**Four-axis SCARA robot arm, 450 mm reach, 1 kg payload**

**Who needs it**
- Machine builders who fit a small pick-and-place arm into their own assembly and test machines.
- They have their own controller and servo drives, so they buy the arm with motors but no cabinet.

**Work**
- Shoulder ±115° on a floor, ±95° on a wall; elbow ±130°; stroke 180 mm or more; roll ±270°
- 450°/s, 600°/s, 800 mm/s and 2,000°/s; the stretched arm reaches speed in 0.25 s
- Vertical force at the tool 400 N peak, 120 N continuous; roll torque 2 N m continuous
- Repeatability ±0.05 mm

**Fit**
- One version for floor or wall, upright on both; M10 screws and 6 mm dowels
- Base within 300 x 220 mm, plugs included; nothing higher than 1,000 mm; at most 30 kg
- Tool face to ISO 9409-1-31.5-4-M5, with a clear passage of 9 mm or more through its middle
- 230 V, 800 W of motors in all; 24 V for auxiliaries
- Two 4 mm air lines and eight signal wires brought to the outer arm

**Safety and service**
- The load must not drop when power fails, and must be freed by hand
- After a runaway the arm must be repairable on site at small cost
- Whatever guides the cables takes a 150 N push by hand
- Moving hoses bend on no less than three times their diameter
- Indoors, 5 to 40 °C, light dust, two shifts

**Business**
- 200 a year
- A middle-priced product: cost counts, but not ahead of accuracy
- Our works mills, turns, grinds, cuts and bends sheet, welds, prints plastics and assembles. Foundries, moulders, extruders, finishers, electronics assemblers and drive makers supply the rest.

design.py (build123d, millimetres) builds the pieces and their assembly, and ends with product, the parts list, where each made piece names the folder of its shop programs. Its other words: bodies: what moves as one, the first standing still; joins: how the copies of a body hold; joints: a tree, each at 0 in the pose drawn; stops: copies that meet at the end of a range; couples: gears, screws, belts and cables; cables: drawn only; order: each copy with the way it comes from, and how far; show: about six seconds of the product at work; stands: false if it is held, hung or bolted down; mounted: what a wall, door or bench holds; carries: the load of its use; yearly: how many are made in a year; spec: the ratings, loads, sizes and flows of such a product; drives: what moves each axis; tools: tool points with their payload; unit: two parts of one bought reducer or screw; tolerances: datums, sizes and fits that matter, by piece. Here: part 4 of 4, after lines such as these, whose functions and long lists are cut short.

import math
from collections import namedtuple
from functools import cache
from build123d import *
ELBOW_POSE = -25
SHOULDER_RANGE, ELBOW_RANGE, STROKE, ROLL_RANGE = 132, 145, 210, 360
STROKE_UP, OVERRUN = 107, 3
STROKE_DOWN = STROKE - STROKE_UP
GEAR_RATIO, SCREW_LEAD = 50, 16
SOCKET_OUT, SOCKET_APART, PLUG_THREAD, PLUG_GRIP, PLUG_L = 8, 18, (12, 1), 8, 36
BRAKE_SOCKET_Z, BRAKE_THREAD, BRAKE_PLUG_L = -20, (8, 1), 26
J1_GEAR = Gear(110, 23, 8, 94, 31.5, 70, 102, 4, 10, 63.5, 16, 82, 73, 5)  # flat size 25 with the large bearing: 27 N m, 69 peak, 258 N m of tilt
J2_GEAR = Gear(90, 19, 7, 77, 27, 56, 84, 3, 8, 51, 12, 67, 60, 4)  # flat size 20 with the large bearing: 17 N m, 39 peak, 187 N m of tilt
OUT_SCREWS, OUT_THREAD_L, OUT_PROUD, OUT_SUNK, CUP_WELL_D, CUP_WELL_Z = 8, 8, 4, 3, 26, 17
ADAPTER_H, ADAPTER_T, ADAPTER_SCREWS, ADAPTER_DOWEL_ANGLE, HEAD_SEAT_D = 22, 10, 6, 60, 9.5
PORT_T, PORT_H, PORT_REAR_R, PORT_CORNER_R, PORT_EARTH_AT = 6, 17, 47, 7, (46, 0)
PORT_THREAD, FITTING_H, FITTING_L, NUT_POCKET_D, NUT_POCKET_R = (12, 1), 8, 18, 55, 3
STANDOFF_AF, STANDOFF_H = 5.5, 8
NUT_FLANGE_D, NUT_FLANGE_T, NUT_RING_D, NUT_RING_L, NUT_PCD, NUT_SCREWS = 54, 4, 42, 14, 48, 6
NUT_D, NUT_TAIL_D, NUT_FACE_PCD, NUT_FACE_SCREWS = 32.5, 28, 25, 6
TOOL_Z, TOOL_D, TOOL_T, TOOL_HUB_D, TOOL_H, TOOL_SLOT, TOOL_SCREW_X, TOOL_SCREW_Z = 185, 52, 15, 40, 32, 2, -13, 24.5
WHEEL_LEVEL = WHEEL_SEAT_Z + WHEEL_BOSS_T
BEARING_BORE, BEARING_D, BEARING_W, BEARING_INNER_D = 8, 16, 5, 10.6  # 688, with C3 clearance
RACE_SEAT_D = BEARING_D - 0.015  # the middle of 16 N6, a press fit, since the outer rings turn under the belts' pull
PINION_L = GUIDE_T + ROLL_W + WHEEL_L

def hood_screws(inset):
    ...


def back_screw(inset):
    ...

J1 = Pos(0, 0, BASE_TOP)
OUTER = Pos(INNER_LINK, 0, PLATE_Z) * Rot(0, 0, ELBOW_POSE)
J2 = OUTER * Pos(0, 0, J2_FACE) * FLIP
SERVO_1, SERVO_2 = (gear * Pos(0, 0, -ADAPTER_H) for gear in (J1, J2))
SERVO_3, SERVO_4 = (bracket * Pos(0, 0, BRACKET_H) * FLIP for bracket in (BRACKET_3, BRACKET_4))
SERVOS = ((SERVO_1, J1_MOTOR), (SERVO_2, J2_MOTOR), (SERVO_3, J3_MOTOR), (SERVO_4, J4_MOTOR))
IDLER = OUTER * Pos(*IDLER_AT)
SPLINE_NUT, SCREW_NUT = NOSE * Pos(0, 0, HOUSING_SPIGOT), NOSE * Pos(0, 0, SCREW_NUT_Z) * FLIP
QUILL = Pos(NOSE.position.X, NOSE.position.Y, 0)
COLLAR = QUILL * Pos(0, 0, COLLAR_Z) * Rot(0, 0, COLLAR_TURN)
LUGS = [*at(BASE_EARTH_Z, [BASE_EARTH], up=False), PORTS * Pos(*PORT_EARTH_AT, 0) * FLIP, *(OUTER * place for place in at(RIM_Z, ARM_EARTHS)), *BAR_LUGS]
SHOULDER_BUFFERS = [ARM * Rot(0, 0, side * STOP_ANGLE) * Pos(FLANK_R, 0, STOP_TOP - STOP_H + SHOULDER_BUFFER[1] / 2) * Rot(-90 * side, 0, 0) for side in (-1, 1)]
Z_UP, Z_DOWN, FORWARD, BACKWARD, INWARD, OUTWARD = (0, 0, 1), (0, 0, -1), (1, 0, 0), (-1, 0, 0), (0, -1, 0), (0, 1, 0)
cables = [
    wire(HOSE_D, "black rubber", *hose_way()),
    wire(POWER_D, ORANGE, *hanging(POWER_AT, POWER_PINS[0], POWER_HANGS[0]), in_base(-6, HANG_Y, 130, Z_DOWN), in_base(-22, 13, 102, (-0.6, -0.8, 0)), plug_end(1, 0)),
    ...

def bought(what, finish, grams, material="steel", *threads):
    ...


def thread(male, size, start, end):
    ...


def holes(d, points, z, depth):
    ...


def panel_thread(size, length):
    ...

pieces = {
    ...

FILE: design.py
    "Brake release button": bought("push button M12x1, 24 V 2 A, momentary", "black plastic", 8, "PA6", panel_thread(PORT_THREAD, FITTING_L)),
    "Power socket": bought("heavy-duty connector size 3A, angled bulkhead housing with keyed insert, 12 poles and earth, 400 V 10 A", "grey paint", 70, "zinc"),
    "Signal socket": bought("heavy-duty connector size 3A, angled bulkhead housing with keyed insert, 21 poles, 50 V 6.5 A", "grey paint", 70, "zinc"),
    "Power plug": bought("M12 power plug, 3 poles and earth, 630 V 12 A, keyed", "orange plastic", 18, "PA6", thread(False, PLUG_THREAD, (0, 0, 0), (0, 0, -PLUG_GRIP))),
    "Brake plug": bought("M8 plug, 2 poles, 30 V 3 A, keyed", "black plastic", 6, "PA6", thread(False, BRAKE_THREAD, (0, 0, 0), (0, 0, -PLUG_GRIP))),
    "Board standoff": bought("hexagon standoff M3 x 8, male and female", "nickel", 2, "brass", panel_thread(3, PORT_T), *holes(3, [(0, 0)], STANDOFF_H, STANDOFF_H - 2)),
    "Encoder plug": bought("M12 signal plug, 4 poles, 30 V 2 A, keyed", "green plastic", 16, "PA6", thread(False, PLUG_THREAD, (0, 0, 0), (0, 0, -PLUG_GRIP))),
    "Earth washer": bought("serrated lock washer DIN 6798 A 4.3", "zinc steel", 0.2),
    "Earth lug": bought("ring terminal M4 for an earth wire of 0.75 to 2.5 mm2", "tin", 1, "copper"),
}
for name in ("Hood screw", "Saddle screw", "Post screw", "Tool flange screw", "Earth bolt", "Earth nut"):
    pieces[name]["finish"] = "zinc steel"


def each(name, count, first=1):
    return [f"{name}-{k}" for k in range(first, first + count)]


def one(*names):
    return [f"{name}-1" for name in names]


def put(names, way=Z_UP, travel=60, **more):
    return {"put": [names] if isinstance(names, str) else names, "from": list(way), "travel": travel, **more}


def group(name, *steps):
    return {"group": name, "steps": list(steps)}


def first(*names):
    return {"put": list(names)}


def outward(place):
    return [round(v, 4) for v in Plane(place).z_dir]


def drive_steps(axis, k, g, out):
    """A servo on its adapter, the wave generator on its shaft, then the gear over it; out is the way that the shaft points."""
    back = [-v for v in out]
    return group(f"{axis} drive", first(*one(f"{axis} stator", f"{axis} rotor", f"{axis} encoder")), put(f"Key-{k}", outward(SERVOS[k - 1][0] * Rot(0, 90, 0)), 20),
                 put(f"Motor O-ring-{k}", out), put(f"{axis} adapter-1", out), put(each(f"{axis} motor screw", 4), back, 140), put(f"{axis} wave generator-1", out),
                 put(f"Cam washer-{k}", out), put(f"Cam screw-{k}", out), put(f"{axis} O-ring-1", out),
                 put(one(f"{axis} circular spline", f"{axis} output bearing", f"{axis} flexspline"), out), put(each(f"{axis} gear screw", g.count), out))


def small_drive_steps(axis, k):
    return group(f"{axis} drive", first(f"Motor bracket-{k}"), put(one(*[f"{axis} {part}" for part in ("stator", "rotor", "brake", "encoder")])),
                 put(each(f"{axis} motor screw", 4), Z_UP, 170), put(f"Pulley key-{k}", outward(OUTER * Rot(0, 90, 0)), 30), put(f"{axis} pulley-1", Z_DOWN),
                 put(f"Pulley washer-{k}", Z_DOWN), put(f"Pulley screw-{k}", Z_DOWN))


def earth_steps(way, *numbers):
    return [put([f"Earth {part}-{k}" for k in numbers], way) for part in ("lug", "washer", "screw")]


def loom_steps(k, back):
    """The clamp is closed on the loom in the open, and then drawn up against the wall."""
    pair = 2 * k - 1
    return [group(f"loom clamp {k}", first(f"Loom saddle-{k}"), put(f"Gland insert-{k + 2}", back, 45), put(f"Loom cap-{k}", back, 45), put(each("Loom clamp screw", 2, pair), back, 25)),
            put(f"@loom clamp {k}", Z_DOWN, 240 if k == 1 else 40), put(each("Loom saddle screw", 2, pair), Z_UP, 25)]


def belt_step(name):
    return {"put": one(name), "in_place": "threaded"}


# The screw nut never leaves its shaft. The two come down through the stroke belt, in sight, and enter the spline nut, whose balls are caged, on its marked track.
# Hose and leads have no step: the loom is pulled through hose and glands, and plugged in, before the hood goes on
# The screws of the reducers, cams, nuts, pulleys, stops and tool flange, the pillars' studs and the quill's cap are set with threadlocker, which no join lists
order = [
    first("Base-1"), put("Adapter dowel-1"), drive_steps("J1", 1, J1_GEAR, Z_UP), put("@J1 drive", Z_UP, 220), put(each("J1 adapter screw", ADAPTER_SCREWS)),
    put(["Power plug-1", "Encoder plug-1"], Z_DOWN, 200), put("Hose gland-1"), put("Gland nut-1", Z_DOWN, 240), put("Gland insert-1"), *loom_steps(1, BACKWARD),
    put("Hose post-1", Z_UP, 120), put(each("Post screw", 4), Z_UP, 340),
    put("Clamp saddle-1"), put(each("Saddle washer", 2), BACKWARD), put(each("Saddle screw", 2), BACKWARD), put("Hose sleeve-1", FORWARD), put("Clamp cap-1", FORWARD),
    put(each("Clamp screw", 2), FORWARD),
    group("stop block", first("Stop block-1"), *[put(f"Shoulder buffer-{k}", outward(place), 20) for k, place in enumerate(SHOULDER_BUFFERS, 1)]),
    group("inner arm", first("Inner arm-1"), put("Output dowel-1", Z_DOWN), put("Output dowel-2"), put("@stop block", Z_DOWN), put("Stop block screw-1"),
          put(each("Stop pin", 2)), put(each("Stop pin screw", 2), Z_DOWN)),
    put("@inner arm", Z_UP, 100), put(each("J1 output screw", OUT_SCREWS)), put("Shoulder cover-1"), put(each("Shoulder cover screw", 4)),
    group("idler", first("Idler pinion-1"), put("Belt guide-1", Z_DOWN), put("Idler wheel-1"), put("Set screw-1", outward(OUTER * Rot(0, 90, 0)), 30),
          put(one("Idler bearing inner", "Idler bearing outer"), Z_DOWN), put(["Idler bearing inner-2", "Idler bearing outer-2"]), put("Idler stud-1", Z_DOWN),
          put("Wave washer-1"), put("Idler washer-1"), put("Idler screw-1"), belt_step("Roll belt")),
    group("quill", first(*one("Quill", "Screw nut bearing", "Screw nut")), put("Nut carrier-1", Z_UP, 220), put(each("Screw nut screw", NUT_SCREWS), Z_DOWN),
          put("Stroke pulley-1", Z_DOWN, 260), put(each("Stroke pulley screw", NUT_FACE_SCREWS), Z_DOWN), put("Upper stop ring-1", Z_UP, 150), put("Top collar-1"), put("Quill cap-1"),
          put("Collar screw-1", outward(COLLAR * Rot(-90, 0, 0)), 30)),
    group("nut housing", first("Nut housing-1"), put("Wiper-1")),
    small_drive_steps("J3", 1), small_drive_steps("J4", 2), drive_steps("J2", 2, J2_GEAR, Z_DOWN),
    group("outer arm", first("Outer arm-1"), put(each("Elbow buffer", 2), Z_DOWN, 20), *earth_steps(Z_UP, 3, 4),
          put(each("Carrier dowel", 2)), put(each("Pillar stud", 4)), put("@nut housing", Z_DOWN), put(each("Housing screw", 4)), put(one("Spline nut bearing", "Spline nut"), Z_UP, 80),
          put(each("Spline nut screw", NUT_SCREWS)), put("Roll pulley-1"), put(each("Roll pulley screw", NUT_FACE_SCREWS)), put("@idler"), put("Stud disc-1", Z_DOWN),
          put("Stud screw-1", Z_DOWN), put("@J4 drive"), belt_step("Idler belt"), put(each("Bracket washer", 2, 3), Z_UP, 220), put(each("Bracket screw", 2, 3), Z_UP, 220),
          put("@J3 drive"), belt_step("Stroke belt"), put("@quill", Z_UP, 280), put(each("Carrier screw", 4), Z_UP, 80), put(each("Bracket washer", 2), Z_UP, 220),
          put(each("Bracket screw", 2), Z_UP, 220), put("Adapter dowel-2"), put("@J2 drive", Z_UP, 100), put(each("J2 adapter screw", ADAPTER_SCREWS), Z_UP, 180)),
    put("@outer arm"), put(each("J2 output screw", OUT_SCREWS), Z_DOWN), put("Elbow cover-1", Z_DOWN), put(each("Elbow cover screw", 4), Z_DOWN),
    put("Lower stop ring-1", Z_DOWN), put("Tool flange-1", Z_DOWN), put("Clocking screw-1", FORWARD, 30), put("Tool flange screw-1", OUTWARD, 40),
    put(each("Power plug", 3, 2) + each("Encoder plug", 3, 2) + each("Brake plug", 2), Z_UP, 120), put(each("Pillar", 4)),
    group("port plate", first("Port plate-1"), put(each("Air fitting", 2, 3) + ["Tool socket-2", "Brake release button-1"]), *earth_steps(Z_DOWN, 2),
          put(each("Board standoff", 2), Z_DOWN), put("Brake board-1", Z_DOWN), put(each("Board screw", 2), Z_DOWN), put("Hose gland-2"), put("Gland nut-2", Z_DOWN)),
    put("@port plate"), put(each("Port plate screw", 4)), put("Gland insert-2"), *loom_steps(2, outward(OUTER * back_screw(0))),
    put("Hood back-1", outward(OUTER * back_screw(0))), put("Hood back screw-1", outward(OUTER * back_screw(0)), 20), put("Hood back screw-2"), put("Hood-1", Z_UP, 350),
    *[put(each(name, 3, k + 1), outward(OUTER * hood_screws(0)[k]), 20) for k in (0, 3) for name in ("Hood washer", "Hood screw")],
    group("connector plate", first("Connector plate-1"), put(one("Tool socket") + each("Air fitting", 2), OUTWARD), put(one("Power socket", "Signal socket"), OUTWARD),
          put(each("Socket screw", 4), OUTWARD), put("Earth bar-1", INWARD), put(one("Earth bar screw", "Earth bolt"), INWARD), put("Earth nut-1", OUTWARD),
          put("Earth bolt washer-1", OUTWARD), put("Earth nut-2", OUTWARD), *earth_steps(INWARD, *range(5, len(LUGS) + 1))),
    put("@connector plate", OUTWARD), put(each("Connector plate screw", 4), OUTWARD), *earth_steps(Z_DOWN, 1), put("Floor cover-1", Z_DOWN), put(each("Floor cover screw", 4), Z_DOWN),
]


def hinge(name, on, moves, place, **more):
    return {"name": name, "type": "hinge", "on": on, "moves": moves, "at": [round(v, 3) for v in place.position], "axis": list(Z_UP), **more}


product = {
    "name": "Four-axis SCARA arm, 450 mm reach, 1 kg",
    "yearly": 200,
    "pieces": pieces,
    "bodies": {
        "base": ["Base-1"],
        "J1 rotor": one("J1 rotor", "Key", "J1 wave generator", "Cam washer", "Cam screw"),
        "inner arm": one("Inner arm", "J1 flexspline", "J2 flexspline", "Shoulder cover", "Elbow cover", "Stop block", "Stop block screw") + each("Output dowel", 2) + each("J1 output screw", OUT_SCREWS)
        + each("J2 output screw", OUT_SCREWS) + each("Shoulder cover screw", 4) + each("Elbow cover screw", 4) + each("Stop pin screw", 2) + each("Shoulder buffer", 2) + each("Stop pin", 2),
        "outer arm": one("Outer arm", "J2 adapter", "J2 stator", "J2 encoder", "J2 O-ring", "J2 circular spline", "J2 output bearing", "Nut housing", "Wiper", "Spline nut bearing", "Nut carrier",
                         "Screw nut bearing", "Upper stop ring", "Idler stud", "Stud disc", "Stud screw", "Wave washer", "Idler washer", "Idler screw", "J3 stator", "J3 brake", "J3 encoder",
                         "J4 stator", "J4 brake", "J4 encoder", "Roll belt", "Idler belt", "Stroke belt", "Port plate", "Brake board", "Brake release button", "Hood", "Hood back")
        + ["Adapter dowel-2", "Motor O-ring-2", "Tool socket-2", "Hose gland-2", "Gland nut-2", "Gland insert-2", "Gland insert-4", "Loom saddle-2", "Loom cap-2"]
        + [f"Earth {part}-{k}" for part in ("lug", "washer", "screw") for k in (2, 3, 4)]
        + each("Loom clamp screw", 2, 3) + each("Loom saddle screw", 2, 3) + each("Air fitting", 2, 3) + each("Power plug", 3, 2) + each("Encoder plug", 3, 2)
        + [copy for name, count in (("J2 adapter screw", ADAPTER_SCREWS), ("J2 gear screw", J2_GEAR.count), ("J2 motor screw", 4), ("J3 motor screw", 4), ("J4 motor screw", 4),
                                    ("Housing screw", 4), ("Spline nut screw", NUT_SCREWS), ("Screw nut screw", NUT_SCREWS), ("Carrier screw", 4), ("Carrier dowel", 2),
                                    ("Idler bearing inner", 2), ("Motor bracket", 2), ("Bracket washer", 4), ("Bracket screw", 4), ("Elbow buffer", 2), ("Pillar", 4), ("Pillar stud", 4),
                                    ("Port plate screw", 4), ("Brake plug", 2), ("Board standoff", 2), ("Board screw", 2), ("Hood washer", 6), ("Hood screw", 6),
                                    ("Hood back screw", 2)) for copy in each(name, count)],
        "J2 rotor": ["J2 rotor-1", "Key-2", "J2 wave generator-1", "Cam washer-2", "Cam screw-2"],
        "spline nut": one("Spline nut", "Roll pulley") + each("Roll pulley screw", NUT_FACE_SCREWS),
        "screw nut": one("Screw nut", "Stroke pulley") + each("Stroke pulley screw", NUT_FACE_SCREWS),
        "quill": one("Quill", "Top collar", "Collar screw", "Quill cap", "Lower stop ring", "Tool flange", "Tool flange screw", "Clocking screw"),
        "idler": one("Idler pinion", "Idler wheel", "Belt guide", "Set screw") + each("Idler bearing outer", 2),
        "J3 rotor": one("J3 rotor", "J3 pulley", "Pulley key", "Pulley washer", "Pulley screw"),
        "J4 rotor": ["J4 rotor-1", "J4 pulley-1", "Pulley key-2", "Pulley washer-2", "Pulley screw-2"],
    },
    "joins": [
        ["Adapter dowel-1", "Base-1", "press"], ["Adapter dowel-2", "Outer arm-1", "press"], ["Output dowel-1", "Inner arm-1", "press"], ["Output dowel-2", "Inner arm-1", "press"],
        ["Idler wheel-1", "Idler pinion-1", "glue"], ["Belt guide-1", "Idler pinion-1", "glue"], ["Idler bearing outer-1", "Idler pinion-1", "press"],
        ["Idler bearing outer-2", "Idler pinion-1", "press"], ["Wiper-1", "Nut housing-1", "press"], ["Upper stop ring-1", "Nut carrier-1", "glue"],
        ["Top collar-1", "Quill-1", "clamp"], ["Tool flange-1", "Quill-1", "clamp"], ["Lower stop ring-1", "Quill-1", "press"],
        ["Clamp cap-1", "Hose sleeve-1", "clamp"], ["Gland insert-1", "Hose gland-1", "press"], ["Gland insert-2", "Hose gland-2", "press"],
        ["Loom cap-1", "Gland insert-3", "clamp"], ["Loom cap-2", "Gland insert-4", "clamp"],
        *([f"{name}-{k}", host, how] for k in (1, 2) for name, host, how in (("Carrier dowel", "Outer arm-1", "press"), ("Shoulder buffer", "Stop block-1", "glue"),
                                                                             ("Elbow buffer", "Outer arm-1", "glue"))),
    ],
    "tolerances": {"Idler pinion": {"features": [{"at": [0, 0, z], "d": RACE_SEAT_D, "size": "JS6"} for z in (BEARING_W / 2, PINION_L - BEARING_W / 2)]}},
    # Past the controller's ranges the shoulder meets its buffer at 132.7 degrees and the elbow at 145.8. The rubber takes slow overruns, to about 4 J.
    # A runaway of the shoulder at full speed, 56 J, bends the stop block's neck by 8 mm with 8 kN at most, which tilts the reducer's bearing with 220 N m; it ends by 142 degrees.
    # One of the elbow, 21 J, bends a pin by 3 mm with 7 kN at most, which presses on its seat with 165 MPa; it ends by 153 degrees. Block or pin is then renewed.
    "joints": [
        hinge("shoulder", "base", "inner arm", J1 * Pos(0, 0, J1_GEAR.length), range=[-SHOULDER_RANGE, SHOULDER_RANGE]),
        hinge("elbow", "inner arm", "outer arm", J2 * Pos(0, 0, J2_GEAR.length), range=[-ELBOW_RANGE - ELBOW_POSE, ELBOW_RANGE - ELBOW_POSE]),
        hinge("roll", "outer arm", "spline nut", SPLINE_NUT, range=[-ROLL_RANGE, ROLL_RANGE]),
        {**hinge("stroke", "spline nut", "quill", SPLINE_NUT, range=[-STROKE_DOWN, STROKE_UP]), "type": "slide"},
        hinge("J1 rotor", "base", "J1 rotor", SERVO_1), hinge("J2 rotor", "outer arm", "J2 rotor", SERVO_2), hinge("screw nut", "outer arm", "screw nut", SCREW_NUT),
        hinge("J3 rotor", "outer arm", "J3 rotor", SERVO_3), hinge("idler", "outer arm", "idler", IDLER * Pos(0, 0, WHEEL_LEVEL)), hinge("J4 rotor", "outer arm", "J4 rotor", SERVO_4),
    ],
    "stops": [{"joint": "stroke", "at": STROKE_UP + OVERRUN, "between": one("Lower stop ring", "Nut housing")},
              {"joint": "stroke", "at": -STROKE_DOWN - OVERRUN, "between": one("Top collar", "Upper stop ring")}],
    "couples": [
        {"follows": "J1 rotor", "drive": "shoulder", "ratio": -GEAR_RATIO, "between": one("J1 wave generator", "J1 flexspline"), "unit": True},
        {"follows": "J2 rotor", "drive": "elbow", "ratio": GEAR_RATIO, "between": one("J2 wave generator", "J2 flexspline"), "unit": True},
        # The screw nut also turns one to one with the roll, or the quill would rise a lead a turn; only the stroke's share is coupled
        {"follows": "screw nut", "drive": "stroke", "ratio": -360 / SCREW_LEAD, "between": one("Screw nut", "Quill"), "unit": True},
        {"follows": "J3 rotor", "drive": "screw nut", "between": one("J3 pulley", "Stroke pulley"), "belt": "Stroke belt-1"},
        {"follows": "idler", "drive": "roll", "between": one("Idler pinion", "Roll pulley"), "belt": "Roll belt-1"},
        {"follows": "J4 rotor", "drive": "idler", "between": one("J4 pulley", "Idler wheel"), "belt": "Idler belt-1"},
    ],
    # J1 and J2 are rated by their gears. J3: 0.32 N m x 1.5 on a 16 mm lead. J4: 0.32 N m x 9.98.
    # The roll's peak pulls the idler belt with 67 N and the roll belt with 209 N, where their teeth carry 155 and 345 N. They are set to 34 and 105 N a span,
    #   which puts 63 N on the motor's shaft, 15 mm from its flange.
    # The full thrust, pulling at full reach, tilts the shoulder's bearing with 215 N m and the elbow's with 112.
    # Without power, quill and payload put 0.04 N m on each nut: the brakes hold the screw nut with 0.48 and the spline nut with 3.2.
    "drives": [
        {"joint": "shoulder", "by": one("J1 stator", "J1 rotor"), "rated": 25, "peak": 66, "speed": 540},
        {"joint": "elbow", "by": one("J2 stator", "J2 rotor"), "rated": 16, "peak": 34, "speed": 720},
        {"joint": "stroke", "by": one("J3 stator", "J3 rotor"), "rated": 150, "peak": 400, "speed": 1000, "brake": True, "with": "roll"},
        {"joint": "roll", "by": one("J4 stator", "J4 rotor"), "rated": 2.8, "peak": 8, "speed": 2500, "brake": True},
    ],
    "tools": [{"on": "Tool flange-1", "at": [*list(QUILL.position)[:2], TOOL_Z], "payload_kg": 1}],
    "cables": cables,
    "order": order,
    "show": [
        {"move": {"shoulder": -45, "elbow": -45, "stroke": 70}, "seconds": 1}, {"move": {"stroke": -100}, "seconds": 0.6}, {"move": {"stroke": 90}, "seconds": 0.6},
        {"move": {"shoulder": 55, "elbow": 105, "roll": 180}, "seconds": 1.5}, {"move": {"stroke": -100}, "seconds": 0.6}, {"move": {"stroke": 70}, "seconds": 0.6},
        {"move": {"shoulder": 0, "elbow": 0, "roll": 0, "stroke": 0}, "seconds": 1.1},
    ],
    "stands": False,
    "mounted": ["Base-1"],
    "carries": [{"on": ["Tool flange-1"], "newtons": 10}],
    "spec": {
        "grams": 20000,
        "volts": 230, "watts": 800, "mates": [["Tool flange-1", "PCD 31.5"]],
        # the stroke's peak thrust, and a hand's push on the hose post
        "loads": [{"on": "Tool flange-1", "newtons": 400, "way": list(Z_UP)}, {"on": "Clamp saddle-1", "newtons": 150, "way": list(BACKWARD)}],
    },
}
